**Background**

A rental firm hires out drain inspection equipment to contractors. It needs a six-wheel pipe inspection crawler that drives into drains and culverts on a tether and carries a camera head with lamps. Crews change weekly. Units are driven into obstructions, dragged out by the tether and put away wet.

**Goals**

- Work in clear bores of 250 to 600 mm. Bring the camera to the pipe's axis up to 500 mm, and within 50 mm of it at 600 mm. Hold any height without power.
- Show the whole pipe wall: endless roll, and at least 120 degrees of swing each way. Give a rear view for backing out.
- Show open joints 2 m ahead in a 600 mm pipe by its own light.
- Drive at 25 m/min or more, turn on the spot on a flat floor, and pull 80 N of tether drag on level, damp concrete.
- Survive a full-speed run into an obstruction with the camera working.
- Let the crew exchange the camera head on site without opening a sealed space.

**Constraints**

- 150 crawlers a year.
- At most 20 kg, and 900 mm long from tether fitting to lens as it drives. It goes down manholes with 600 mm clear opening.
- IP68 at 10 m of water, in sewage and grit.
- The existing reel supplies 72 V DC, with 300 W available at the crawler. Its tether is 120 m long and 9 mm thick, with two 1.5 mm² power cores, two data cores and an aramid member.
- A stuck crawler is pulled out by the tether, rated at 300 kg. At the manhole the tether rises by up to 40 degrees.
- The maker is an instrument builder with machining, printing, welding and electronics assembly in house, and regular suppliers of castings, mouldings, extrusions, forgings, sheet metal, gears, rubber, heat treatment and coatings.

The designer's answer:

**What the pipe leaves free**

The 250 mm bore sets the cross-section and the 600 mm bore sets the lift. I take 104 mm tyres whose tread ends 70 mm from the middle plane. In a 250 mm pipe the pipe's axis then lies √(125² − 70²) = 104 mm above the wheels' lowest line, and the crown at 229 mm. In a 500 mm pipe the axis is at 240 mm, in a 600 mm pipe at 292 mm. A lens that travels from 86 to 260 mm covers this.

The crawler weighs 17.5 kg, or 172 N. The drive has to pull, and it also has to skid the end wheels sideways in a turn.

**All six wheels must pull**

Driving only the middle pair is simplest. It carries about a third of the weight, so at a grip of 0.6 it pulls 172/3 × 0.6 = 34 N, and 80 N is needed. With all six driven the limit is 103 N.

The axles stand 135 mm apart. Gears meshing directly from axle to axle would have a radius of 67.5 mm, below the floor with axles at 52 mm, and neighbouring wheels would turn against each other. So each side has five equal gears, module 1.5 with 45 teeth, on 67.5 mm centres. Every second one is an idler.

One motor drives each side. The motor is 114 mm long and the bay 66 mm wide, so it cannot lie across. Two 36 mm motors side by side need 72 mm, so one lies ahead of the middle axle and one behind. A 16:24 bevel pair turns the corner. The pinion has its own double-row bearing, and the gear head gives only torque.

- Torque: 4.6 N m × 1.5, less losses, gives about 6.6 N m a side, or 6.6/0.052 = 127 N.
- Turning: the end wheels skid sideways while they drive, so a side never pushes harder than its grip, 172/2 × 0.6 = 52 N, or 2.7 N m. The motors give more than twice that.
- Speed: 100 rpm × π × 0.104 m = 32.7 m/min.
- Teeth: at the 9 N m peak the force is 9/0.03375 = 267 N on an 8.5 mm face, about 52 N/mm² at the root. The bevel pinion is loaded harder: 6 N m at a mean radius of 10.1 mm is about 595 N on a 7 mm face, or 215 N/mm². Case-hardened 16MnCr5 endures about 430 N/mm² and resists wear.

**Raising the camera without tipping it**

A single-stage column with 174 mm of stroke, standing on the deck at 104 mm, would reach at least 278 mm, through the crown of the small pipe. A single arm fits but tips the camera by its own swing. A parallelogram with 222 mm links lies flat and keeps the camera level. It rises 174 mm in 53 degrees.

Head, carrier and lamps weigh about 2.5 kg, so the shaft needs 2.5 × 9.81 × 0.222 = 5.4 N m, plus the arms. The motor gives 1.3 N m × 28 × 0.30 efficiency = 11 N m through a worm. The lift therefore still works with a dead gas spring. The two 40 N springs are estimated to balance the load within 2 N m.

The worm's lead angle is atan(1.25/25) = 2.9 degrees, which should hold in grease, so I fit no brake. A tolerance ring under the worm wheel slips at 22 N m, about 99 N at the end of the arms, and spares the teeth when the head is knocked.

**A head that rolls, swings and unplugs**

The fork rolls on a fixed neck, and the barrel swings in the fork. A slip ring in the neck makes the roll endless. The swing's wires only twist, so a screw in an arc groove stops it just past 135 degrees. Each axis has a 12 mm gear motor: 0.2 N m × 56/18, less losses, gives about 0.5 N m. Tolerance rings slip at 0.8 to 0.85 N m.

In a collision the fork slides back 0.2 mm and lands on a thrust washer and the collar. The roll bearings still have 0.4 mm of room then, so the blow passes them by.

The neck plugs into a keyed socket under an M24 collar. The collar's thread starts behind a plain skirt and catches only when the key is in. Potted inserts close both halves, so the head comes off with the gas still inside.

**Keeping sewage out**

Hull and head are filled with nitrogen at 1 bar, which balances 10 m of water. At the surface the deck then carries 0.1 N/mm² × 316 × 90 mm = 2.8 kN, or 240 N on each of twelve M4 screws. Every axle has two lip seals back to back: one holds the gas, the other keeps water out. The axles are 420 stainless, because the seal track must be both hard and rustproof.

**The pull on the tether**

The aramid is wedged and bonded round a cone in the sleeve. From there the load passes through nut, socket, block and a 10 mm pin to a clevis on four M5 screws. At 2,940 N the pin sees 2940/(2 × 78.5) = 19 N/mm² in shear and each screw 735 N in a straight pull. Bending governs in the pin: 1470 N × 8.15 mm / 98 mm³ = 122 N/mm², and 303 yields at 190 N/mm² or more. With the tether 40 degrees up, the clevis pries on its upper edge, and the two lower screws take about 1.5 kN each. The joint rises 45 degrees. Its 5 mm lead has 69.5 mm free and bends to about 9 diameters.

**Power, boards and cables**

The tether's loop has 2.8 ohm. At 5.2 A, 72 V falls to 57 V, within the bought converter's 36 to 75 V. It makes 24 V for a main board that carries the bridges of the drive and lift motors. Heat plates take the drive bridges' heat to the hull. The head has its own fused supply, so a short there leaves the drives and the rear camera working.

At full power the front lamps take 2 × 8.7 V × 1.2 A = 21 W, which is more than the pod can shed and stay safe to touch: their boards are estimated near 120 °C in 50 °C air, and the pod that cools them gets nearly as hot, enough to burn a hand that changes the head. So a thermistor on the left board turns the lamp driver down, and at 50 °C no current is left. In a drain at 15 °C the lamps then get at most 21 × 35/70 = 10.5 W, and in 50 °C air they go out. A 9 mm jumper arches from the lift housing to the carrier.

**Making 150 a year**

Hull, deck, lift housing, carrier and fork are milled from 6061. A cast hull would still need its bearing seats and seal faces milled, and its pores would have to be proved against gas. Milling asks for open pockets with round corners: the bay is 64.5 mm deep with 8.5 mm radii.

Hubs, discs, studs and most coupling parts are turned from 303 stainless; the neck is 420, for its seal tracks. In the wheels its weight sits low and adds grip. Gears are hobbed. Links and bail are laser cut from 304. The nitrile tyres are moulded and clamped between disc and ring. Motors, bevel gears, worm wheel, bearings, seals, glands, cameras and converter are bought. That the shop can mill 150 sets a year isn't shown yet; the machine hours per crawler have to be worked out.

**Assembly and service**

Axles and gears go in from the sides, and the covers close them. Bevel wheels slide on by hand, then each motor drops in on its bulkhead and slides against dowels that set the mesh. Electronics follow. The deck arrives with the lift drive complete. Arms, carrier, head, tether joint, bail and wheels come last, then gas and a leak test. A wheel comes off with hexagon keys. The jumper unplugs at both ends, once the deck is lifted and the camera socket is off.

**Check against the brief**

- Bore of 250 mm: met. With the lift down the highest point, the jumper, is at 189 mm under a crown at 229 mm, and centring the lens raises the carrier by only 18 mm; width is 189 mm over the middle wheel stubs.
- Camera height: met. It reaches the axis from 250 to 500 mm, and is 32 mm low at 600 mm.
- Holding height without power: to be tested under vibration.
- Roll and swing: met, endless and 135 degrees each way. Rear view: met, by its own camera.
- Light at 2 m: to be tested in a drain at 15 °C, with the 10.5 W that a touchable pod leaves the lamps.
- Speed: met, 32.7 m/min.
- Turning on the spot and 80 N of pull: the drive has the force. The pull needs a grip of 0.47, and the wheelbase is twice the track. Both are to be tested.
- Collision: to be tested.
- Head exchange: met.
- Mass: met, 17.5 kg. Length: met, 785 mm.
- Manhole: met when it hangs from the tether, nose down. At 189 mm wide and 189 mm high it is 267 mm across the corners, in an opening of 600 mm.
- IP68: to be tested.
- Put away wet: missed so far. The gas springs are painted steel with C45 rods, which rust out there; stainless ones must replace them.
- Supply: met, 57 V at 300 W. With every motor at its limit the crawler would draw 50 V × 7.8 A = 390 W, so the controller throttles motors and lamps to hold the 24 V rail to 11 A. With a converter that is 90% efficient that is 24 × 11/0.9 = 293 W for the whole crawler. It costs some pull or speed at such moments.
- 300 kg pull: pin and screws hold; the aramid's bond is to be tested.
- Tether rise: to be tested. The joint gives 45 degrees, but as the crawler drives, the bail lies flat with its bow over the tether, which has to push it up.

Some weak spots are unsolved. The jumper bends to an estimated 21 to 27 mm, three diameters at most, where flexing cable usually needs 7.5 or more. So it is a wear part, and before release it needs a thinner cable or a wider arch. The wheels have no brake, so on a steep slope without power the tether holds the crawler. I have to ask the firm whether its reel locks then; if not, the drive motors need brakes.

The light stays open too: if the dimmed lamps give too little light at 2 m, the pod must grow. The test has to show how much light is missing, and from that the pod's cooling surface has to be worked out. The model doesn't have a larger pod.

design.py (build123d, millimetres) builds the pieces and their assembly, and ends with product, the parts list, where each made piece names the folder of its shop programs. Its other words: bodies: what moves as one, the first standing still; joins: how the copies of a body hold; joints: a tree, each at 0 in the pose drawn; stops: copies that meet at the end of a range; loops: pins that close a linkage; couples: gears, screws, belts and cables; rolls: how it runs on the floor; cables: drawn only; order: each copy with the way it comes from, and how far; show: about six seconds of the product at work; along: threaded on before the wire is fixed; yearly: how many are made in a year; spec: the ratings, loads, sizes and flows of such a product; drives: what moves each axis; tools: tool points with their payload. Part 1 of 5:

FILE: design.py
"""Six-wheel pipe inspection crawler with a parallelogram lift, a lamp pod and a roll-and-swing camera."""
from collections import namedtuple
from math import acos, asin, atan, atan2, cos, degrees, dist, hypot, pi, radians, sin, sqrt, tan

from build123d import *


# ---------------------------------------------------------------- hull
PITCH, AXLE_Z = 135, 52  # axle to axle, and height of the axles
HULL_Y, HULL_BOTTOM, HULL_TOP = 57, 12, 97
NOSE_X, FLAT_X, NOSE_LOW, NOSE_HIGH, NOSE_CHAMFER = 187, 169, 31, 76, 4.5
CHEEK_Y, WALL_X, BELLY_Z, BELLY_CHAMFER, KEEL_CHAMFER = 40, 164, 29, 8, 6
BAY_X, BAY_Y, BAY_Z, LEDGE_Y, LEDGE_Z, BAY_R = 155, 33, 32.5, 42, 74, 8.5  # motor bay and board ledges
GEAR_FLOOR, GEAR_ROOM = 47, 36  # gear case: its floor from the middle plane, its radius
COVER_T, COVER_CHAMFER, IDLER_CAP_D = 4, 3.5, 29
COVER_Y = HULL_Y + COVER_T
AXLES, IDLERS = (-PITCH, 0, PITCH), (-PITCH / 2, PITCH / 2)
CUSP = PITCH / 4  # the cover screws stand in the cusps between the gears
COVER_SCREWS = [(k * CUSP, s * CUSP) for k in (-5, -3, -1, 1, 3, 5) for s in (-1, 1)]
CORD, CORD_GROOVE, CORD_DEPTH = 1.5, 2.1, 1.15  # static seals
FINE_CORD, FINE_GROOVE, FINE_DEPTH = 1.1, 1.6, 0.85  # static seals of the head
STERN_FLOOR, STERN_RECESS_W = -166, 23  # the recess in which the tether's lead bends
LEAD_PORT, LEAD_SLOPE, LEAD_SPOT_D, LEAD_SPOT = (-162, -27.5, 50), 25, 18, 9.5  # its port looks up at the tether joint
PENETRATOR_THREAD, PENETRATOR_HEAD, PENETRATOR_CUP = 8, 7, (7, 6)  # M10 x 1

# ---------------------------------------------------------------- wheel drive
GEAR_M, GEAR_Z, BACKLASH = 1.5, 45, 0.12
GEAR_IN, GEAR_OUT = 47.5, 56  # faces of the gears; along an axle, all stations count from the middle plane
INNER_BEARING, OUTER_BEARING, BOSS_END, BOSS_D = 36, HULL_Y, 71, 34  # bearings 6901
AXLE_D, GEAR_SEAT_D, GEAR_HUB, AXLE_HEX, HEX_PLAY = 12, 14, 42.5, 9, 0.06  # the play comes off the axle's flats
WATER_SEAL, TRACK_END = 67, 70  # where the lip seals 12 x 22 x 4 and 12 x 19 x 3 meet, and the end of their ground track
IDLER_BEARING, IDLER_PIN_D, IDLER_FOOT_D = 49, 8, 6  # bearing 608
BEVEL_M, BEVEL_PINION_Z, BEVEL_WHEEL_Z, BEVEL_FACE = 1.5, 16, 24, 7
BULKHEAD_X, BULKHEAD_T, BULKHEAD_SCREW_Y, BULKHEAD_TOP, SADDLE_Z = 20.5, 11, 37.5, 82, 77.5
ADAPTER_T, ADAPTER_W, ADAPTER_SCREWS = 4, 38, (31, 31)
MOTOR_Y, MOTOR_FACE, MOTOR_D, MOTOR_LONG, MOTOR_PCD, MOTOR_COLLAR = 9, BULKHEAD_X + BULKHEAD_T + ADAPTER_T, 36, 114, 28, 12
DRIVE_AXLE_END, BEVEL_KEY, BEVEL_KEY_LONG, BEVEL_SCREW, BEVEL_HUB_END, BEVEL_HUB_D = 18, 25.5, 12, 28, 32, 20
PINION_KEY, PINION_KEY_DEPTH = 11.5, 1.2
GEAR_COVER_T, GEAR_COVER_TAB, GEAR_COVER_HOLES = 2, 32, (16, 75)
P_CLIP_Y, P_CLIP_D, P_CLIP_W, P_CLIP_BAND, P_CLIP_REACH, P_CLIP_LEGS = 21, 4, 10, 1.2, 10, 2.6
MAIN_BOARD_X, MAIN_BOARD, MAIN_BOARD_HOLES = 96, (104, 81), (94, 74)
CONVERTER_X, CONVERTER_HOLES, MODEM_X, MODEM_HOLES = -76, (50, 75), -128, (28, 75)
BOARD_T, SPACER, LEAD_NOTCH = 1.6, 3, (40, -27, -12)
MAIN_PLUGS = {"supply": (-52, -21), "right motor": (-52, 18), "left motor": (40, -19.5), "lift motor": (-40, -1), "limits": (-33, -9), "lift angle": (-33, 7),
              "jumper": (-24, 0), "rear": (-24, -14), "modem": (-4, 26)}
BRIDGE_SETBACK = (23, 1.7)  # from a drive motor's plug to its bridge
HEAT_PLATE, HEAT_PLATE_T, HEAT_SCREW_X, HEAT_SCREW_Y, GAP_PAD = (19, 29), 2, 5, 37.5, (16, 14)

# ---------------------------------------------------------------- wheels
TYRE_D, TYRE_IN, TREAD_END, TYRE_OUT, SHOULDER_D = 104, 62, 70, 81.5, 85
LUGS, LUG_GAP, LUG_DEPTH = 24, 5.5, 3.2
DISC_D, DISC_FACE, DISC_T, DRUM_D, DRUM_BORE = 78, 83.5, 4, 70, 56
RING_IN, RING_OUT, TYRE_SQUEEZE = 62.5, 66, 1.3
RIM_SCREW_R, RIM_SCREW_SEAT, HUB_SCREW_R, HUB_SCREW_SEAT = 32, 80.5, 17.3, 78.5
HUB_D, HUB_IN, HUB_OUT = 44, 71.5, 76.5
STUB_D, STUB_LONG, STUB_SEAT, LOCK_WASHER_T = 10, 11, 4.2, 1.8
WHEEL_TURN = {-PITCH: -3.5, 0: 4.5, PITCH: 184.5}

# ---------------------------------------------------------------- deck and lift housing
DECK_FRONT, DECK_REAR, DECK_Y, DECK_TOP, DECK_CHAMFER, DECK_CORNER = WALL_X, -172, 54.5, 104, 4.5, 4
DECK_SCREWS = [(x, s * y) for x, y in ((-163.5, 47), (-96, 50.5), (-39.5, 50.5), (28, 50.5), (96, 50.5), (159.5, 47)) for s in (-1, 1)]
HOUSING_REAR, HOUSING_Y, HOUSING_TOP, HOUSING_CHAMFER = -128, 37, 163, 2.5
SLOPE_TOP_X, SLOPE_FOOT_X, SHOULDER_X = -57, -29, -13
SPINE_FRONT, SPINE_Y, SPINE_TOP, SPINE_CHAMFER = 112, 25, 146, 9
HOUSING_WALL, BOX_ROOM_END, SPINE_ROOM_END = 9, -29, 80
HOUSING_SCREWS = [(x, s * y) for x, y in ((-112, 31), (-68, 31), (-14, 29), (30, 19.2), (70, 19.2), (104, 17)) for s in (-1, 1)]
HOUSING_DOWELS, HOUSING_DOWEL_OUT = [(-122.3, 0), (104, 0)], 12  # they guide the housing before its wheel meets the worm
VALVE_X, VALVE_SEAT, PLUG_TAP = 93, 131, 9.5
REAR_COVER_T, REAR_COVER_KNEE, REAR_COVER_TOP_Y = 7, 137, 26
REAR_EYE_Z, REAR_LAMP_Y = 139, 17
REAR_SCREWS = [(s * y, z) for y, z in ((31.5, 122), (19, 157)) for s in (-1, 1)]
REAR_EDGE_SCREWS = [(s * 34.5, 133.5) for s in (-1, 1)]  # their counterbores notch the cover's sides
BLOCK_REAR, BLOCK_FRONT, BLOCK_Y, BLOCK_TOP, JUMPER_Z = -20, 12, 15, 169.5, 158.5
BLOCK_SCREWS = [(x, s * 11) for x in (-16, 6) for s in (-1, 1)]
BLOCK_WIRE_X = -5
TYPE_PLATE, TYPE_PLATE_T, TYPE_PLATE_X = (17, 72), 0.5, -158.5

# ---------------------------------------------------------------- lift
LIFT_AT, LINK_AT, LINK_L, LIFT_REST, LIFT_RISE = (-67, 139), (-23, 113), 222, 1.5, 174
LIFT_RANGE = degrees(asin(sin(radians(LIFT_REST)) + LIFT_RISE / LINK_L)) - LIFT_REST
REACH = (LINK_L * cos(radians(LIFT_REST)), LINK_L * sin(radians(LIFT_REST)))
ARM_EYE = (LIFT_AT[0] + REACH[0], LIFT_AT[1] + REACH[1])
LINK_EYE = (LINK_AT[0] + REACH[0], LINK_AT[1] + REACH[1])
ARM_IN, ARM_T, ARM_CLAMP_T, ARM_EYE_T, CLAMP_SCREW_X, SHAFT_WASHER_T = 42.5, 6, 7.5, 5, -13, 3.5
LINK_IN, LINK_T, LINK_H = 43.5, 5, 13
PIVOT_D, BUSH_D, STUD_D, PIVOT_PLAY = 8, 10, 13, 0.2
STUD_THREAD, STUD_TAP = (-9.5, -1.6), 11  # M6 foot of each stud, and the depth of its tapped hole
SPRING_TOP, SPRING_FOOT, SPRING_Y, SPRING_EYE_T, SPRING_TUBE_D = (-3, 160.5), (137, 112), 34.5, 5, 15
SPRING_LUG_IN, SPRING_LUG_OUT = 37.5, 42.5
LIFT_SHAFT_D, LIFT_SHAFT_MID_D, LIFT_SHAFT_END = 15, 17, ARM_IN + ARM_CLAMP_T
CAP_D, CAP_T, CAP_SCREW_R, CAP_SPIGOT_D = 42, 3, 17.3, 27
CAP_IN = HOUSING_Y - HOUSING_WALL
WORM_M, WORM_WHEEL_Z, WORM_D, WORM_LONG, WORM_FACE, WORM_WHEEL_D = 1.25, 28, 25, 22, 14, 39
WORM_CENTRES = (WORM_M * WORM_WHEEL_Z + WORM_D) / 2
WORM_Z = LIFT_AT[1] - WORM_CENTRES
SLIP_HUB_D, SLIP_RING_D, SLIP_HUB_START, SLIP_FLANGE_D = 22, 23.5, -10.6, 35  # the wheel sits on a tolerance ring that slips at 22 N m
WORM_BLOCK_HALF, WORM_BLOCK_Y, WORM_FOOT_Y, FLANGE_T, LIFT_MOTOR_PCD = 25, 17, 26, 5, 23
WORM_BLOCK_SCREWS = [(x, s * 21.5) for x in (-19, 14.5) for s in (-1, 1)]
FLANGE_SCREWS, WORM_SCREW_X, POT_Y = [(s * 20.5, 3.5) for s in (-1, 1)], 14.5, 18
LIMIT_R, LIMIT_GAP, LIMIT_REACH = 15, 1, 2.2  # a Hall sensor switches when the magnet has come within its reach
BUFFERS, BUFFER_D = [(150, s * 20) for s in (-1, 1)], 10  # the lowered carrier lands on them

# ---------------------------------------------------------------- bail
BAIL_AT, BAIL_IN, BAIL_T, BAIL_H, BAIL_L = (50, 105), 55, 6, 15, 334
BAIL_LUG_IN, BAIL_LUG_TOP, BAIL_PIN_SUNK = 36, 111, 3
BOW_T, BOW_W, BOW_ROUND, BOW_LEG, BOW_LAP, BOW_SCREWS = 5, 10, 1.5, 23, 32, (6, 21)
BAIL_Y = BAIL_IN + BAIL_T / 2
BAIL_SAG = degrees((BAIL_AT[1] - BAIL_H / 2 - HULL_TOP) / (BAIL_AT[0] + FLAT_X))  # the bars rest on the hull's rear corners, not the bow on the tether nut
BAIL_RANGE = BAIL_SAG + 180 + degrees((BAIL_AT[1] - BAIL_H / 2 - HULL_TOP) / (FLAT_X - BAIL_AT[0]))  # it swings freely over the head, until the bars lie on the hull's front corners

# ---------------------------------------------------------------- carrier and lamp pod
CAMERA_Z, CARRIER_FACE, CARRIER_BACK, CARRIER_R = 86, 199, 176, 31
YOKE_FRONT, YOKE_Y, YOKE_LOW, YOKE_TOP = 205, HOUSING_Y, 112, 127.5
TAIL_END, TAIL_Y, TAIL_LOW, TAIL_SOLE_Y, EAR_T = 124, 29, 106.5, 21, 10
EAR_HOLE, EAR_SCREW = (141, 131), (129.5, 129)
TAIL_GLAND, WIRE_WAY_Y, WIRE_X, WIRE_Y = (170, 2, 117), 6, 184, 9  # the jumper enters from the rear, so that it reaches at full lift
POD_BACK, POD_FACE, POD_R, POD_HALF, POD_BOLT_X = CARRIER_BACK, 207, 25, 27, 188
POD_Z = YOKE_TOP + POD_R
POD_DOWELS = [(181, s * 22) for s in (-1, 1)]
FLUTE_R, FLUTE_DEPTH, FLUTE_LONG = 4.2, 1.8, 19
LAMP_Y, LAMP_D, LAMP_FLOOR, LAMP_GLASS_D, LAMP_GLASS_T = 22, 32, 194, 40, 3
LAMP_PAD_T, GLASS_CUSHION = 0.3, 1.4  # thermal pad under each lamp board; room for the ring that presses each glass on its seal
BEZEL_T, BEZEL_RIM, BEZEL_SCREW_Y = 8, 3, 48.3
SOCKET_D, SOCKET_T, SOCKET_SCREW_R, SOCKET_END = 54, 2.5, 22.2, 27
SOCKET_ROOM_D, PLUG_D, INSERT_D, COUPLING_M = 34, 18, 12, 24  # coupling thread M24 x 1.5
PLUG_KEY, PLUG_KEY_LONG, PLUG_KEY_DEPTH, KEY_SLOT = 5, 8, 1.8, 9.5  # the key that clocks a plug in its socket
NUT_SKIRT, NUT_THREAD_END = 6, 14  # a coupling nut's thread starts behind a plain skirt, so that it catches only when the key is in
PLUG_NOSE, PLUG_NOSE_D, PLUG_RING = 17.5, 16.5, 14.7  # the seal is narrower than the keyed land, and passes the slot untouched
SOCKETS_LONG, PINS_LONG, PIN_OUT, INSERT_GAP, INSERT_LUG = 12, 9.5, 4, 0.5, 2  # contact inserts
SOCKET_BORE, NECK_BORE, SOCKET_BACK, POTTING = 9, 8.5, -5, 15  # the bore behind each insert is potted, against gas and water
COLLAR_LONG, COLLAR_D, COLLAR_FLATS, COLLAR_HEXAGON, COLLAR_RIM, COLLAR_WAIST_D, COLLAR_HOLE_D = 23, 31, 28, (3, 13), 18, 26.6, 2.5

# ---------------------------------------------------------------- camera head; x counts from the fork's back
FORK_X, FORK_LONG, FORK_Y, FORK_Z, FORK_R = 257, 101, 32, 32.5, 12
GAP_X, GAP_Z, SWING_X, SWING_POSE, SWING_LIMIT = 31, 25, 76.5, -45, 135
FORK_ROOM_D, FORK_ROOM_END, FITTING_X, FITTING_Z = 50, 29, 15.5, 12.5
BACK_T, BACK_SCREW = 3, 24.5
LID_T, LID_CHAMFER, LID_SEAT, LID_WALL, LID_ROOF = 12.5, 4.5, 5.5, 8.5, 3
LID_SCREWS = [(x, s * y) for x, y in ((3.6, 28.4), (41, 28.4), (77, 28.4)) for s in (-1, 1)] + [(97.4, 0)]
ROLL_FLANGE, ROLL_FLANGE_D, ROLL_SCREW_R = -12, 40, 17.2
THRUST_WASHER_T, BUMP_ROOM = 1.5, 0.6  # in a bump the fork lands on this washer and the collar, while both roll bearings still have room to slide
HEAD_M, PINION_Z, HEAD_GEAR_Z, HEAD_IDLER_Z, HEAD_FACE = 0.5, 18, 56, 72, 3
ROLL_CENTRES = HEAD_M * (PINION_Z + HEAD_GEAR_Z) / 2
IDLER_X = SWING_X - HEAD_M * (HEAD_IDLER_Z + HEAD_GEAR_Z) / 2
SWING_MOTOR_X = IDLER_X - HEAD_M * (HEAD_IDLER_Z + PINION_Z) / 2
PLATE_T, PLATE_SCREW_Y, MICRO_SCREW_Y, ROLL_PLATE_X = 1.5, 10, 4.5, 5
NECK_D, NECK_END, ROLL_BEARINGS, NECK_GAS_SEAL = 15, 15.5, (-15, 8), -8  # bearings 6802
BRIDGE_D, BRIDGE_FLAT, BRIDGE_PILOT_D, BRIDGE_SCREW_R = 48, 13.3, 33, 20.5  # the bridge that carries the front one
ROLL_RING_D, SWING_RING_D, HEAD_RING_W = 16.5, 7, 5
TRUNNION_D, TRUNNION_FOOT_D, TRUNNION_GLAND_D = 10, 8, 12.6  # each runs behind an O-ring with 12% of squeeze
SWING_BUSH_D, SWING_BUSH_LONG = 15, 4  # plain bronze bushes, which a bump does not dent
SWING_LAND_D, SWING_LAND = 9, 20.6  # the lower trunnion seals in a wider bore, which its tolerance ring passes untouched
STOP_R, STOP_GROOVE, STOP_DEPTH, SEAL_WASHER_T = 18.5, 3.4, 1.6, 1  # the swing's stop screw runs in a groove under the barrel
HEAD_BOARD_X, HEAD_BOARD, HEAD_BOARD_HOLES, HEAD_SPACER = 42, (44, 44), (37, 37), 2
WIRE_HOLE = (13, -12)
HEAD_PLUGS = {"neck": (-22, -10), "roll motor": (-22, 0), "swing motor": (-22, 10), "pressure": (-9.5, -18.4), "barrel": (22, -5), "swing angle": (22, 8)}
BARREL_R, BARREL_FLAT, BARREL_BACK, BARREL_FRONT, FACE_T = 34, 24.5, -29, 23, 7
FINS, FIN_PITCH, FIN_START, FIN_GROOVE, FIN_DEPTH = 6, 4, -21, 1.5, 1.5
LENS_D, LENS_STEP_D, LENS_CONE_D, WINDOW_D, WINDOW_T = 30, 36, 41, 34, 2
FACE_SCREWS = [(s * 28.8, t * 13) for s in (-1, 1) for t in (-1, 1)]
FACE_LEDS = [(s * 18.5, t * 15.5) for s in (-1, 1) for t in (-1, 1)]
LASER_Y, RING_BOARD, RING_BOARD_SCREW, ZOOM, ZOOM_SEAT, ZOOM_SCREW_Y = 27.5, (46, 39.5), 21, (30, 26), 15, 20.5

# ---------------------------------------------------------------- tether joint; x counts from its pin
TETHER_AT, TETHER_RANGE = (-222, 76), 45
JOINT_BACK, JOINT_SHOULDER, JOINT_NOSE, JOINT_Y, JOINT_Z, TONGUE_Y, TONGUE_CHAMFER = -50, -26, 16, 18, 18, 9, 3
WING_Y, WING_HALF, WING_BACK, LEAD_Y = 33, 8, -41, -25
LEAD_D, LEAD_GLAND_LONG = 5, 16  # the lead leaves the block toward the pin's axis, so that the joint only bends it
TETHER_THREAD, TETHER_TAP = (-11, -2.4), 12.5  # M20 x 1.5
CLEVIS_Y, CLEVIS_Z, CLEVIS_SCREWS = 16, 21, [(s * 9.5, t * 15) for s in (-1, 1) for t in (-1, 1)]
TETHER_SOCKET_END, TETHER_NUT_LONG, SLEEVE_END, SLEEVE_NUT_LONG, SLEEVE_D, TETHER_D = 46, 38, 138, 11, 16.5, 9
ANCHOR_AT, ANCHOR_LONG, ANCHOR_D, ANCHOR_END_D, ANCHOR_BORE, ARAMID_T = 49.5, 12, 10.6, 7.4, 5, 0.1  # the taper in which the tether's aramid is wedged
JACKET_END, JACKET_SEAL, JACKET_SEAL_LONG, JACKET_SEAL_D, SLEEVE_TAP = 112, 120, 7, 13, 10

# ---------------------------------------------------------------- standard sizes
THREAD_PITCH = {1.6: 0.35, 2: 0.4, 2.5: 0.45, 3: 0.5, 4: 0.7, 5: 0.8, 6: 1, 8: 1.25}
CLEARANCE = {1.6: 1.8, 2: 2.4, 2.5: 2.9, 3: 3.4, 4: 4.5, 5: 5.5, 6: 6.6}
CAP_HEAD = {2: (3.8, 1.5), 2.5: (4.5, 2), 3: (5.5, 2.5), 4: (7, 3), 5: (8.5, 4), 6: (10, 5)}  # ISO 4762: head, key
COUNTERBORE = {2.5: 5.3, 3: 6.4}  # the head keeps more room than the clearance hole gives the shank
SUNK_HEAD = {1.6: 3.0, 2: 4.48, 3: 6.72, 4: 8.96, 5: 11.2}  # ISO 10642
BEARINGS = {"608": (8, 12.5, 22, 7), "71902": (15, 19.2, 28, 7), "6802": (15, 17.9, 24, 5), "6901": (12, 15.8, 24, 6), "3903": (17, 21, 30, 10)}
PORT_SEAT, GLUE_GAP = 2.4, 0.05  # depth of an O-ring's seat in a screw-in port, as ISO 6149; play of a bonded seat
PRESS, SNUG, SEAT = 0.03, 0.02, 0.01  # interference of pins, of dowels and keys, and of bearing rings
# Bought bushes and lip seals bring their own oversize, and are drawn at the size of their seats
RUN, FLOAT, LEAD_IN = 0.05, 0.2, 0.4  # running clearance, end float of a shaft between its bearings, entry chamfer
X, Y, Z = Vector(1, 0, 0), Vector(0, 1, 0), Vector(0, 0, 1)
SIDES, CUT = (-1, 1), Mode.SUBTRACT


# ================================================================ planes and features
def plan(z):
    """Sketch in x and y."""
    return Plane.XY.offset(z)


def flank(y):
    """Sketch in x and z; it extrudes toward -y."""
    return Plane.XZ.offset(-y)


def cross(x):
    """Sketch in y and z."""
    return Plane.YZ.offset(x)


def aim(at, way, zero=None):
    """A place whose z axis points along way."""
    way = Vector(way).normalized()
    return Location(Plane(origin=at, z_dir=way, x_dir=zero or (Y if abs(way.X) > 0.9 else X - way * way.X)))


def polar(r, angle):
    return r * cos(radians(angle)), r * sin(radians(angle))


def circle_of(r, count, start=0):
    return [polar(r, start + 360 * k / count) for k in range(count)]


def corners(size, x=0):
    return [(x + s * size[0] / 2, t * size[1] / 2) for s in SIDES for t in SIDES]


def mirrored(half):
    """An outline that is symmetric about its second axis."""
    return [*half, *[(-u, *rest) for u, *rest in reversed(half)]]


def outline(points):
    """A polygon; a third number rounds that corner."""
    with BuildSketch() as sketch:
        Polygon(*[p[:2] for p in points], align=None)
        for u, v, r in [p for p in points if len(p) == 3]:
            fillet(sketch.vertices().sort_by_distance((u, v, 0))[0], r)
    return sketch.sketch


def turn(profile, plane=Plane.XZ, axis=Axis.Z, mode=Mode.ADD):
    """Revolves a half section of (radius, station) points."""
    revolve(plane * outline(profile), axis, mode=mode)


def pad(plane, sketch, amount, mode=Mode.ADD, both=False):
    extrude(plane * sketch, amount, dir=plane.z_dir, both=both, mode=mode)


Holes = namedtuple("Holes", "points way d depth core end through flat fit sink pitch")
HOLES = []  # the hole table of the piece in hand, which the machine programs read
POINT = tan(radians(20))  # drills have 140 degree points


def cut_holes(h):
    r, core = h.d / 2, h.core / 2
    wall = [(h.sink / 2, 0), (r, h.sink / 2 - r)] if h.sink else [(r, 0)]
    wall += [(r, h.depth)] + ([(core, h.depth), (core, h.end)] if h.end > h.depth else [])
    section = [(0, 0), *wall, (0, h.end if h.through or h.flat else h.end + core * POINT)]
    cutter = Solid.revolve(Face(Wire.make_polygon([(u, 0, v) for u, v in section])), 360, Axis.Z)
    add([aim(p, h.way) * cutter for p in h.points], mode=CUT)


def hole(points, way, d, depth, through=False, flat=False, fit=False, sink=0, pitch=None):
    """Holes from points along way. flat: a flat bottom; fit: reamed or bored; sink: diameter of a 90 degree mouth; pitch: tapped."""
    core, end = d, depth
    if pitch:
        core, end = d - pitch, depth if through else depth + 2 * pitch
    elif fit and not (through or flat):
        core, end = round(d - 0.2, 1), depth + 0.8
    HOLES.append(Holes([tuple(p) for p in points], tuple(way), d, depth, core, end, through, flat, fit, sink, pitch))
    cut_holes(HOLES[-1])


def tapped(points, way, d, depth, through=False, pitch=None):
    hole(points, way, d, depth, through, pitch=pitch or THREAD_PITCH[d])


def counterbored(points, way, size, depth, seat, head=None):
    """Clearance holes for cap screws, whose heads lie seat deep."""
    hole(points, way, head or CAP_HEAD[size][0] + 0.5, seat, flat=True)
    hole(points, way, CLEARANCE[size], depth, through=True)


def countersunk(points, way, size, depth):
    hole(points, way, CLEARANCE[size], depth, through=True, sink=SUNK_HEAD[size])


def port(point, way, d, depth):
    """A screw-in port with a pitch of 1.5: a plain bore in which the O-ring seals, and the thread below it."""
    hole([point], way, d + 1, PORT_SEAT, flat=True, fit=True, sink=d + 1.8)
    tapped([Vector(point) + way * PORT_SEAT], way, d, depth - PORT_SEAT, pitch=1.5)


def on_z(points, z):
    return [(u, v, z) for u, v in points]


def on_y(points, y):
    return [(u, y, v) for u, v in points]


def on_x(points, x):
    return [(x, u, v) for u, v in points]


def level(part, z, axis=Axis.Z):
    """The edges that lie in the plane at z."""
    return part.edges().filter_by_position(axis, z - 0.01, z + 0.01).filter_by(lambda e: abs(e.bounding_box().size.dot(axis.direction)) < 0.01)


def oblong(length, width, radius, at=(0, 0)):
    with BuildSketch() as sketch:
        with Locations(at):
            RectangleRounded(length, width, radius)
    return sketch.sketch


def band(seam, width):
    """The plan of a seal groove along the outline of seam."""
    wire = seam.faces()[0].outer_wire()
    outer, inner = (Face(wire.offset_2d(s * width / 2)) for s in (1, -1))
    return outer - inner


def groove(plane, seam, fine=False):
    """A seal groove, sunk against the plane's normal."""
    pad(plane, band(seam, FINE_GROOVE if fine else CORD_GROOVE), -(FINE_DEPTH if fine else CORD_DEPTH), CUT)


def run_out(at, size, up):
    """The cone that the chamfer mill leaves where it stops; at is its point."""
    add(aim(at, up) * Solid.make_cone(0, size + 0.5, size + 0.5), mode=CUT)


def ring_seam(d, at=(0, 0)):
    with BuildSketch() as sketch:
        with Locations(at):
            Circle(d / 2)
    return sketch.sketch


def discs(d, centres):
    with BuildSketch() as sketch:
        with Locations(*centres):
            Circle(d / 2)
    return sketch.sketch


def hexagon_trim(flats, z0, z1, d):
    """Mills a hexagon on a round of diameter d."""
    with BuildSketch() as waste:
        Circle(d / 2 + 2)
        RegularPolygon(flats / 2, 6, major_radius=False, mode=CUT)
    pad(plan(z0), waste.sketch, z1 - z0, CUT)


def key_seat(radius, middle, length, width, depth):
    """DIN 6885 keyway in a shaft along z, on its +x side."""
    with BuildSketch() as seat:
        with Locations((0, middle)):
            SlotOverall(length, width, rotation=90)
    pad(cross(radius - depth), seat.sketch, depth + 1, CUT)


def keyway(width, reach, z0, z1):
    """DIN 6885 keyway in a hub along z, out to x = reach."""
    pad(plan(z0), outline([(0, -width / 2), (reach, -width / 2), (reach, width / 2), (0, width / 2)]), z1 - z0, CUT)


def flank_points(module, teeth, backlash):
    """One flank of a 20 degree involute tooth as (radius, half angle), from root to tip."""
    r, involute = module * teeth / 2, lambda a: tan(a) - a
    base, root, tip = r * cos(radians(20)), r - 1.25 * module, r + module
    half = lambda rho: degrees((pi * module / 2 - backlash) / (2 * r) + involute(radians(20)) - involute(acos(min(base / rho, 1))))
    start = max(base, root)
    return [(root, half(root))] * (root < base) + [(start + (tip - start) * k / 4, half(start + (tip - start) * k / 4)) for k in range(5)]


def gear_outline(module, teeth, backlash):
    """A spur gear's section, with a tooth on +x."""
    points, step = flank_points(module, teeth, backlash), 360 / teeth
    (root, foot), (tip, top) = points[0], points[-1]
    edges = []
    for k in range(teeth):
        for s in SIDES:
            side = [polar(r, k * step + s * a) for r, a in points]
            edges += [Edge.make_spline([Vector(p) for p in side[-5:]])] + [Edge.make_line(*side[:2])] * (len(side) > 5)
        edges.append(Edge.make_three_point_arc(*[polar(tip, k * step + a) for a in (-top, 0, top)]))
        edges.append(Edge.make_three_point_arc(*[polar(root, k * step + a) for a in (foot, step / 2, step - foot)]))
    face = Face(Wire(edges))
    return face if face.normal_at().Z > 0 else -face


def rod(*steps, start=0.0, bore=0):
    """The half section of a stepped shaft from start: (diameter, to station[, chamfer before[, chamfer after[, its length, for a cone]]]) for each step; a negative chamfer fills the corner."""
    points, z = [(bore / 2, start)], start
    for d, to, *ends in steps:
        before, after, cone = (*ends, 0, 0, 0)[:3]
        points += [(d / 2 - before, z), (d / 2, z + before)] if before else [(d / 2, z)]
        points += [(d / 2, to - (cone or abs(after))), (d / 2 - after, to)] if after else [(d / 2, to)]
        z = to
    return distinct(points + [(bore / 2, z)])


def tube(outside, inside, start=0.0):
    """The half section of a bored piece; both lists of steps run from start, as for rod."""
    points, z = [], start
    for d, to, *ends in inside:
        before, after, cone = (*ends, 0, 0, 0)[:3]
        points += [(d / 2 + before, z), (d / 2, z + before)] if before else [(d / 2, z)]
        points += [(d / 2, to - (cone or after)), (d / 2 + after, to)] if after else [(d / 2, to)]
        z = to
    return distinct(rod(*outside, start=start)[1:-1] + points[::-1])


def distinct(points):
    return [p for p, q in zip(points, [None, *points]) if q is None or dist(p, q) > 1e-6]


def revolved(profile):
    with BuildPart() as piece:
        turn(profile)
    return piece.part


# ================================================================ hull and wheel drive
def gear_case(radius):
    """Five circles round the gears, joined by arcs round the cover screws."""
    centres, waist = [k * PITCH / 2 for k in range(-2, 3)], hypot(CUSP, CUSP) - radius
    at = lambda x, angle: (x + polar(radius, angle)[0], polar(radius, angle)[1])
    with BuildSketch() as case:
        with BuildLine():
            for s in SIDES:
                for x in centres:
                    ThreePointArc(at(x, s * 45), at(x, s * 90), at(x, s * 135))
                for x in centres[:-1]:
                    ThreePointArc(at(x, s * 45), (x + CUSP, s * (CUSP - waist)), at(x + PITCH / 2, s * 135))
                ThreePointArc(at(s * PITCH, 90 - s * 45), at(s * PITCH, 90 - s * 90), at(s * PITCH, s * 45 - 90))
        make_face()
    return case.sketch


def cover_seam():
    return gear_case(GEAR_ROOM + 1.9)


def deck_seam():
    return oblong(2 * BAY_X + 6, 2 * LEDGE_Y + 6, BAY_R + 3.5)


HULL_SIDE = mirrored([(FLAT_X, HULL_BOTTOM), (NOSE_X, NOSE_LOW), (NOSE_X, NOSE_HIGH), (FLAT_X, HULL_TOP)])
BULKHEAD_SCREWS = corners((2 * BULKHEAD_X + BULKHEAD_T, 2 * BULKHEAD_SCREW_Y))
BULKHEAD_STOPS = corners((2 * BULKHEAD_X - 3, 2 * BULKHEAD_SCREW_Y))  # dowels that set the bevel pinions' depth
BRIDGES = [(MAIN_BOARD_X + MAIN_PLUGS[name][0] + s * BRIDGE_SETBACK[0], MAIN_PLUGS[name][1] + s * BRIDGE_SETBACK[1]) for name, s in (("left motor", -1), ("right motor", 1))]
HEAT_SCREWS = [(x + t * HEAT_SCREW_X, s * HEAT_SCREW_Y) for (x, _), s in zip(BRIDGES, SIDES) for t in SIDES]
LEDGE_SCREWS = corners(MAIN_BOARD_HOLES, MAIN_BOARD_X) + corners(CONVERTER_HOLES, CONVERTER_X) + corners(MODEM_HOLES, MODEM_X) + corners(GEAR_COVER_HOLES) + HEAT_SCREWS
LEAD_WAY = Vector(cos(radians(LEAD_SLOPE)), 0, -sin(radians(LEAD_SLOPE)))  # into the hull


def make_hull():
    with BuildPart() as hull:
        pad(flank(0), outline(HULL_SIDE), HULL_Y, both=True)
        # the stern stays square between the cheeks, for the tether clevis
        pad(flank(0), outline([(-NOSE_X, BELLY_Z), (-FLAT_X, BELLY_Z), (-FLAT_X, HULL_TOP), (-NOSE_X, HULL_TOP)]), CHEEK_Y, both=True)
        for s in SIDES:
            for t in SIDES:
                corner = [(NOSE_X - NOSE_CHAMFER, HULL_Y), (NOSE_X, HULL_Y), (NOSE_X, HULL_Y - NOSE_CHAMFER)]
                pad(plan(HULL_BOTTOM), outline([(s * x, t * y) for x, y in corner]), HULL_TOP, CUT)
        # tunnel under the belly, and the recess in which the carrier hangs
        tunnel = mirrored([(CHEEK_Y + KEEL_CHAMFER, HULL_BOTTOM), (CHEEK_Y, HULL_BOTTOM + KEEL_CHAMFER), (CHEEK_Y, BELLY_Z)])
        pad(cross(0), outline(tunnel), NOSE_X, CUT, both=True)
        pad(plan(HULL_BOTTOM), oblong(60, 2 * CHEEK_Y, BAY_R, (WALL_X + 30, 0)), HULL_TOP, CUT)
        run = CHEEK_Y - 11
        pad(flank(0), outline([(WALL_X - BELLY_CHAMFER, BELLY_Z), (WALL_X, BELLY_Z), (WALL_X, BELLY_Z + BELLY_CHAMFER)]), run, CUT, both=True)
        for s in SIDES:
            run_out((WALL_X + 0.5, s * run, BELLY_Z + BELLY_CHAMFER + 0.5), BELLY_CHAMFER, -Z)
        # motor bay, ledges and deck seal
        pad(plan(BAY_Z), oblong(2 * BAY_X, 2 * BAY_Y, BAY_R), HULL_TOP, CUT)
        pad(plan(LEDGE_Z), oblong(2 * BAY_X, 2 * LEDGE_Y, BAY_R), HULL_TOP, CUT)
        groove(plan(HULL_TOP), deck_seam())
        tapped(on_z(DECK_SCREWS, HULL_TOP), -Z, 4, 8.5)
        tapped(on_z(BULKHEAD_SCREWS, LEDGE_Z), -Z, 4, 9)
        hole(on_z(BULKHEAD_STOPS, LEDGE_Z), -Z, 3 - SNUG, 5, fit=True)
        tapped(on_z(LEDGE_SCREWS, LEDGE_Z), -Z, 3, 7)
        # gear cases with their bearing seats and idler bosses
        for s in SIDES:
            pad(flank(s * HULL_Y), Pos(0, AXLE_Z) * gear_case(GEAR_ROOM), s * (HULL_Y - GEAR_FLOOR), CUT)
            for x in IDLERS:
                pad(flank(s * GEAR_FLOOR), ring_seam(12, (x, AXLE_Z)), -s * (IDLER_BEARING - GEAR_FLOOR))
            seats = [(x, s * GEAR_FLOOR, AXLE_Z) for x in AXLES]
            hole(seats, -s * Y, 24 - SEAT, GEAR_FLOOR - INNER_BEARING + FLOAT, flat=True, fit=True, sink=25)
            hole(seats, -s * Y, 20, GEAR_FLOOR - BAY_Y, through=True)
            hole([(x, s * IDLER_BEARING, AXLE_Z) for x in IDLERS], -s * Y, IDLER_FOOT_D, 9.5, fit=True, sink=6.6)
            tapped([(x, s * HULL_Y, AXLE_Z + z) for x, z in COVER_SCREWS], -s * Y, 4, 9)
        # stern: clevis screws, and the recess and sloping port for the tether's lead
        tapped([(-NOSE_X, y, TETHER_AT[1] + z) for y, z in CLEVIS_SCREWS], X, 5, 12)
        recess = oblong(STERN_RECESS_W, NOSE_HIGH - HULL_BOTTOM, BAY_R, (STERN_RECESS_W / 2 - CHEEK_Y, (NOSE_HIGH + HULL_BOTTOM) / 2))
        pad(cross(-NOSE_X), recess, NOSE_X + STERN_FLOOR, CUT)
        hole([Vector(LEAD_PORT) - LEAD_WAY * LEAD_SPOT], LEAD_WAY, LEAD_SPOT_D, LEAD_SPOT, flat=True)
        tapped([LEAD_PORT], LEAD_WAY, 10, 17, through=True, pitch=1)
    return hull.part


def make_side_cover():
    """z counts from the hull's middle plane; the middle axle is the z axis."""
    end, high = NOSE_X - NOSE_CHAMFER, HULL_TOP - AXLE_Z
    with BuildPart() as cover:
        pad(plan(HULL_Y), outline([(x, z - AXLE_Z) for x, z in HULL_SIDE]), COVER_T)
        pad(plan(HULL_Y), outline(mirrored([(end, -2 * high), (end, 2 * high)])), COVER_T, Mode.INTERSECT)
        pad(cross(0), outline([(high - COVER_CHAMFER, COVER_Y), (high, COVER_Y), (high, COVER_Y - COVER_CHAMFER)]), NOSE_X, CUT, both=True)
        for x in IDLERS:
            pad(plan(COVER_Y), ring_seam(IDLER_CAP_D, (x, 0)), 1.5)
        for x in AXLES:
            pad(plan(COVER_Y), ring_seam(BOSS_D, (x, 0)), BOSS_END - COVER_Y)
        pad(plan(HULL_Y), band(cover_seam(), CORD_GROOVE), CORD_DEPTH, CUT)
        hole([(x, 0, HULL_Y) for x in AXLES], Z, 24 - SEAT, 6, flat=True, fit=True, sink=24.8)  # bearing 6901
        hole([(x, 0, HULL_Y) for x in AXLES], Z, 22, WATER_SEAL - HULL_Y, flat=True, fit=True)  # the gas presses the inner seal on its shoulder
        hole([(x, 0, BOSS_END) for x in AXLES], -Z, 19, BOSS_END - WATER_SEAL, through=True, fit=True, sink=19.8)  # outer seal
        hole([(x, 0, HULL_Y) for x in IDLERS], Z, IDLER_PIN_D, 4, flat=True, fit=True, sink=8.8)
        countersunk(on_z(COVER_SCREWS, COVER_Y), -Z, 4, COVER_T)
    return cover.part


HEX_START, HEX_ROUND, BEVEL_SEAT_D = HUB_IN - FLOAT, 10.4, AXLE_D - SNUG


def axle_profile(start=INNER_BEARING):
    """A cone leads the seals' lips from the hexagon on to their track; the wheel is clamped on the axle's end."""
    inner = [(BEVEL_SEAT_D, INNER_BEARING, LEAD_IN), (AXLE_D, INNER_BEARING + 6)] if start < INNER_BEARING else [(AXLE_D, INNER_BEARING + 6, LEAD_IN)]
    return rod(*inner, (GEAR_SEAT_D + 0.02, GEAR_OUT, LEAD_IN), (17, OUTER_BEARING),
               (AXLE_D, HEX_START, 0, (AXLE_D - HEX_ROUND) / 2, HEX_START - TRACK_END), (HEX_ROUND, HUB_OUT, 0, 0.6), start=start)


def axle_journals(start):
    """The ground seats, as (diameter, from, to)."""
    bevel_seat = [(BEVEL_SEAT_D, start, INNER_BEARING)] if start < INNER_BEARING else []
    return [*bevel_seat, (AXLE_D, INNER_BEARING, INNER_BEARING + 6), (GEAR_SEAT_D + 0.02, INNER_BEARING + 6, GEAR_OUT), (AXLE_D, OUTER_BEARING, TRACK_END)]


KEY_Z, SEAL_TRACK = (GEAR_HUB + GEAR_OUT) / 2, (OUTER_BEARING + 6, HEX_START)  # the track is hardened


def axle(start):
    with BuildPart() as shaft:
        turn(axle_profile(start))
        hexagon_trim(AXLE_HEX - HEX_PLAY, HEX_START, HUB_OUT, AXLE_D)
        key_seat(GEAR_SEAT_D / 2, KEY_Z, 10, 4, 2.5)
        tapped([(0, 0, HUB_OUT)], -Z, 4, 9.5)
        if start < INNER_BEARING:
            key_seat(AXLE_D / 2, BEVEL_KEY, BEVEL_KEY_LONG, 4, 2.5)
    return shaft.part


def make_axle():
    return axle(INNER_BEARING)


def make_drive_axle():
    return axle(DRIVE_AXLE_END)


GEAR_TIP_D = GEAR_M * (GEAR_Z + 2)
AXLE_GEAR_PROFILE = tube([(22, GEAR_IN, 0.5, -0.8), (GEAR_TIP_D, GEAR_OUT)], [(GEAR_SEAT_D, GEAR_OUT, LEAD_IN, LEAD_IN)], GEAR_HUB)
IDLER_GEAR_PROFILE = tube([(GEAR_TIP_D, GEAR_OUT)], [(19, IDLER_BEARING), (22 - SEAT, GEAR_OUT, 0, LEAD_IN)], GEAR_IN)
GEAR_KEYWAY = [(0, -2), (GEAR_SEAT_D / 2 + 2, -2, 0.5), (GEAR_SEAT_D / 2 + 2, 2, 0.5), (0, 2)]  # DIN 6885, its corners rounded for hardening


def cut_teeth(module, teeth, z0, z1, backlash=BACKLASH):
    pad(plan(z0), ring_seam(module * (teeth + 4)) - gear_outline(module, teeth, backlash), z1 - z0, CUT)


def make_axle_gear():
    with BuildPart() as gear:
        turn(AXLE_GEAR_PROFILE)
        cut_teeth(GEAR_M, GEAR_Z, GEAR_IN, GEAR_OUT)
        pad(plan(GEAR_HUB), outline(GEAR_KEYWAY), GEAR_OUT - GEAR_HUB, CUT)
    return gear.part


def make_idler_gear():
    with BuildPart() as gear:
        turn(IDLER_GEAR_PROFILE)
        cut_teeth(GEAR_M, GEAR_Z, GEAR_IN, GEAR_OUT)
    return gear.part


IDLER_PIN_PROFILE = rod((IDLER_FOOT_D + PRESS, IDLER_BEARING, LEAD_IN), (IDLER_PIN_D, GEAR_OUT, 0.2), (12, HULL_Y - FLOAT), (IDLER_PIN_D - PRESS, HULL_Y + 3.6, 0, LEAD_IN), start=40.5)


def make_idler_pin():
    with BuildPart() as pin:
        turn(IDLER_PIN_PROFILE)
    return pin.part


def make_motor_bulkhead():
    """It carries the bevel pinion's bearing on the z axis; the hull's middle plane lies at x = MOTOR_Y.

    It walls the gears off from the motor bay, its ears fit between the bay's sides, and the leads are clipped to its saddle.
    """
    ledge, top, saddle = (z - AXLE_Z for z in (LEDGE_Z, BULKHEAD_TOP, SADDLE_Z))
    side, ear, relief = BAY_Y - 0.5, LEDGE_Y - RUN / 2, 2.2
    wall = mirrored([(side, -ADAPTER_W / 2, 1), (side, ledge), (ear - 0.5, ledge), (ear, ledge + 0.5), (ear, top), (BAY_Y - 1.5, top), (BAY_Y - 6, saddle, 4.5)])
    with BuildPart() as bulkhead:
        pad(plan(0), Pos(MOTOR_Y, 0) * (outline(wall) - discs(2 * relief, [(s * side, ledge - relief) for s in SIDES])), BULKHEAD_T)
        hole([(0, 0, BULKHEAD_T)], -Z, 30 - SEAT, BULKHEAD_T, through=True, fit=True, sink=30.8)  # bearing 3903
        hole(on_z(corners(ADAPTER_SCREWS), BULKHEAD_T), -Z, CLEARANCE[3], BULKHEAD_T, through=True)
        hole([(MOTOR_Y + s * BULKHEAD_SCREW_Y, top, BULKHEAD_T / 2) for s in SIDES], -Y, CLEARANCE[4], top - ledge, through=True)
        tapped([(MOTOR_Y + s * (P_CLIP_Y - P_CLIP_REACH), saddle, BULKHEAD_T / 2) for s in SIDES], -Y, 4, 6.5)
    return bulkhead.part

def make_gear_cover():
    """It lies on the ledges between the bulkheads, and shuts the bevel gears in; its corners clear the bulkheads' dowels."""
    x, y = BULKHEAD_X - 0.3, BAY_Y + 2
    quarter = [(x, y, 1), (GEAR_COVER_TAB / 2, y, 1), (GEAR_COVER_TAB / 2, LEDGE_Y - 0.5, 2)]
    with BuildPart() as cover:
        pad(plan(0), outline(mirrored([*[(u, -v, r) for u, v, r in reversed(quarter)], *quarter])), GEAR_COVER_T)
        hole(on_z(corners(GEAR_COVER_HOLES), GEAR_COVER_T), -Z, CLEARANCE[3], GEAR_COVER_T, through=True)
    return cover.part


MOTOR_SCREWS = circle_of(MOTOR_PCD / 2, 4, 45)


def make_motor_adapter():
    """The motor lies against z = 0. The spigot centres it in the bulkhead's bore, and is the shoulder for the pinion's bearing."""
    with BuildPart() as adapter:
        pad(plan(0), oblong(ADAPTER_W, ADAPTER_W, 3), ADAPTER_T)
        pad(plan(ADAPTER_T), ring_seam(30 - PRESS) - ring_seam(25) - discs(9, MOTOR_SCREWS), BULKHEAD_T - BEARINGS["3903"][3])
        hole([(0, 0, ADAPTER_T)], -Z, 20, ADAPTER_T, through=True, fit=True)
        countersunk(on_z(MOTOR_SCREWS, ADAPTER_T), -Z, 3, ADAPTER_T)
        tapped(on_z(corners(ADAPTER_SCREWS), ADAPTER_T), -Z, 3, ADAPTER_T, through=True)
    return adapter.part


def make_heat_plate():
    """It reaches from the hull's ledge under a drive bridge, and takes its heat to the hull."""
    with BuildPart() as plate:
        pad(plan(0), oblong(*HEAT_PLATE, 3, (0, LEDGE_Y - 0.5 - HEAT_PLATE[1] / 2)), HEAT_PLATE_T)
        countersunk([(s * HEAT_SCREW_X, HEAT_SCREW_Y, HEAT_PLATE_T) for s in SIDES], -Z, 3, HEAT_PLATE_T)
    return plate.part


# ================================================================ wheels
HUB_SCREWS, RIM_SCREWS = circle_of(HUB_SCREW_R, 3, 90), circle_of(RIM_SCREW_R, 4)
HUB_PROFILE = tube([(HUB_D - RUN, HUB_OUT, LEAD_IN, LEAD_IN)], [(AXLE_HEX, HUB_OUT)], HUB_IN)
DISC_PROFILE = distinct([(0, HUB_OUT), (HUB_D / 2, HUB_OUT), (HUB_D / 2, HUB_OUT - 1.5), (DRUM_BORE / 2, HUB_OUT - 1.5), (DRUM_BORE / 2, RING_OUT),
                         *rod((DRUM_D, DISC_FACE - DISC_T, 0.6), (DISC_D, DISC_FACE, 0, 1.8), start=RING_OUT)[1:]])
RIM_RING_PROFILE = tube([(DISC_D, RING_OUT, 0.5, 0.5)], [(DRUM_BORE, RING_OUT)], RING_IN)
STUB_PROFILE = tube([(7.9, DISC_FACE, LEAD_IN), (STUB_D, DISC_FACE + STUB_LONG, 0, 0.6)],
                    [(CLEARANCE[4], DISC_FACE + STUB_SEAT), (7.8, DISC_FACE + STUB_LONG)], DISC_FACE - 3)


def make_hub():
    with BuildPart() as hub:
        turn(HUB_PROFILE)
        with BuildSketch(plan(HUB_IN)):
            RegularPolygon(AXLE_HEX / 2, 6, major_radius=False)
        extrude(amount=HUB_OUT - HUB_IN, mode=CUT)
        tapped(on_z(HUB_SCREWS, HUB_OUT), -Z, 4, HUB_OUT - HUB_IN, through=True)
    return hub.part


def make_wheel_disc():
    web = DISC_FACE - HUB_OUT
    with BuildPart() as disc:
        turn(DISC_PROFILE)
        counterbored(on_z([(0, 0), *HUB_SCREWS], DISC_FACE), -Z, 4, web, DISC_FACE - HUB_SCREW_SEAT, head=8)
        counterbored(on_z(RIM_SCREWS, DISC_FACE), -Z, 3, DISC_FACE - RING_OUT, DISC_FACE - RIM_SCREW_SEAT)
        tapped(on_z(circle_of(HUB_SCREW_R, 3, 30), DISC_FACE), -Z, 4, web, through=True)  # for the larger wheels
    return disc.part


def make_rim_ring():
    with BuildPart() as ring:
        turn(RIM_RING_PROFILE)
        tapped(on_z(RIM_SCREWS, RING_OUT), -Z, 3, RING_OUT - RING_IN, through=True)
    return ring.part


def make_tyre():
    """Its bores are 2% under the disc's, and it is squeezed 9% between disc and ring."""
    r, lip, drum, seat = TYRE_D / 2, DISC_D / 2 - 0.8, DRUM_D / 2 - 0.75, DISC_FACE - DISC_T
    with BuildPart() as tyre:
        turn([(lip, TYRE_IN), (r, TYRE_IN), (r, TREAD_END), (SHOULDER_D / 2, TYRE_OUT), (lip, TYRE_OUT), (lip, seat),
              (drum, seat), (drum, RING_OUT - TYRE_SQUEEZE), (lip, RING_OUT - TYRE_SQUEEZE)])
        gap = outline([(r - LUG_DEPTH, TYRE_IN), (r + 1, TYRE_IN), (r + 1, TYRE_OUT), (DISC_D / 2 + 1, TYRE_OUT), (r - LUG_DEPTH, TREAD_END - 1)])
        for k in range(LUGS):
            pad(Plane.XZ.rotated((0, 0, 360 * (k + 0.5) / LUGS)), gap, LUG_GAP / 2, CUT, both=True)
    return tyre.part


def make_wheel_stub():
    with BuildPart() as stub:
        turn(STUB_PROFILE)
    return stub.part


# ================================================================ deck and lift housing
def housing_plan(inset=0.0, radius=0.0):
    """The plan of the lift housing: the wide gear box at the rear and the narrow spine ahead of it."""
    knee, run = SHOULDER_X - inset * tan(pi / 8), HOUSING_Y - SPINE_Y
    half = [(HOUSING_REAR + inset, HOUSING_Y - inset, radius), (knee, HOUSING_Y - inset, radius),
            (knee + run, SPINE_Y - inset, 11 + inset), (SPINE_FRONT - inset, SPINE_Y - inset, radius)]
    half = [p if p[2] else p[:2] for p in half]
    return outline([*half, *[(p[0], -p[1], *p[2:]) for p in reversed(half)]])


def housing_seam():
    return housing_plan(2.2, 5)


def make_deck():
    bx, bz = BAIL_AT
    with BuildPart() as deck:
        pad(plan(HULL_TOP), outline([(DECK_REAR, -DECK_Y), (DECK_FRONT, -DECK_Y), (DECK_FRONT, DECK_Y), (DECK_REAR, DECK_Y)]), DECK_TOP - HULL_TOP)
        chamfer(deck.edges().filter_by(Axis.Z), DECK_CORNER)
        chamfer(level(deck, DECK_TOP), DECK_CHAMFER)
        for s in SIDES:
            pad(plan(HULL_TOP), outline([(x, s * y) for x, y in ((bx - 14, DECK_Y), (bx + 20, DECK_Y), (bx + 20, 0), (bx - 14, 0))]), DECK_TOP - HULL_TOP)
            for x in (bx - 14, bx + 20):
                run_out((x, s * (DECK_Y + 0.5), DECK_TOP - DECK_CHAMFER - 0.5), DECK_CHAMFER, Z)
            # bail lug; the pin's shank is sunk in it, so that its thread takes no bending
            pad(flank(s * BAIL_LUG_IN), outline([(bx - 8, HULL_TOP), (bx + 14, HULL_TOP), (bx + 14, BAIL_LUG_TOP - 4), (bx + 10, BAIL_LUG_TOP), (bx - 8, BAIL_LUG_TOP)]), -s * (DECK_Y - BAIL_LUG_IN))
            hole([(bx, s * DECK_Y, bz)], -s * Y, PIVOT_D, BAIL_PIN_SUNK, flat=True, fit=True)
            tapped([(bx, s * (DECK_Y - BAIL_PIN_SUNK), bz)], -s * Y, 6, STUD_TAP)
            # gas spring lug
            fx, fz = SPRING_FOOT
            pad(flank(s * SPRING_LUG_IN), outline([(fx - 7, DECK_TOP), (fx + 7, DECK_TOP), (fx + 7, fz + 3), (fx + 3, fz + 7), (fx - 3, fz + 7), (fx - 7, fz + 3)]), -s * (SPRING_LUG_OUT - SPRING_LUG_IN))
            hole([(fx, s * SPRING_LUG_OUT, fz)], -s * Y, 6, SPRING_LUG_OUT - SPRING_LUG_IN, through=True, fit=True)
        # window for the worm drive, the wires and the gas
        pad(plan(HULL_TOP), oblong(212, 30.4, 6.5, (-7, 0)) + oblong(70, 2 * WORM_BLOCK_Y + 0.4, 6.5, (LIFT_AT[0] + FLANGE_T / 2, 0)), DECK_TOP - HULL_TOP, CUT)
        groove(plan(DECK_TOP), housing_seam())
        counterbored(on_z(DECK_SCREWS, DECK_TOP), -Z, 4, DECK_TOP - HULL_TOP, 4.2)
        hole(on_z(HOUSING_SCREWS, DECK_TOP), -Z, CLEARANCE[3], DECK_TOP - HULL_TOP, through=True)
        hole(on_z(HOUSING_DOWELS, DECK_TOP), -Z, 3 - SNUG, DECK_TOP - HULL_TOP, through=True, fit=True)
        tapped([(LIFT_AT[0] + x, y, DECK_TOP) for x, y in WORM_BLOCK_SCREWS], -Z, 4, DECK_TOP - HULL_TOP, through=True)
    return deck.part


CAP_SCREWS = circle_of(CAP_SCREW_R, 3, 90)


def rear_seam():
    return oblong(56, 27, 10, (0, REAR_EYE_Z))
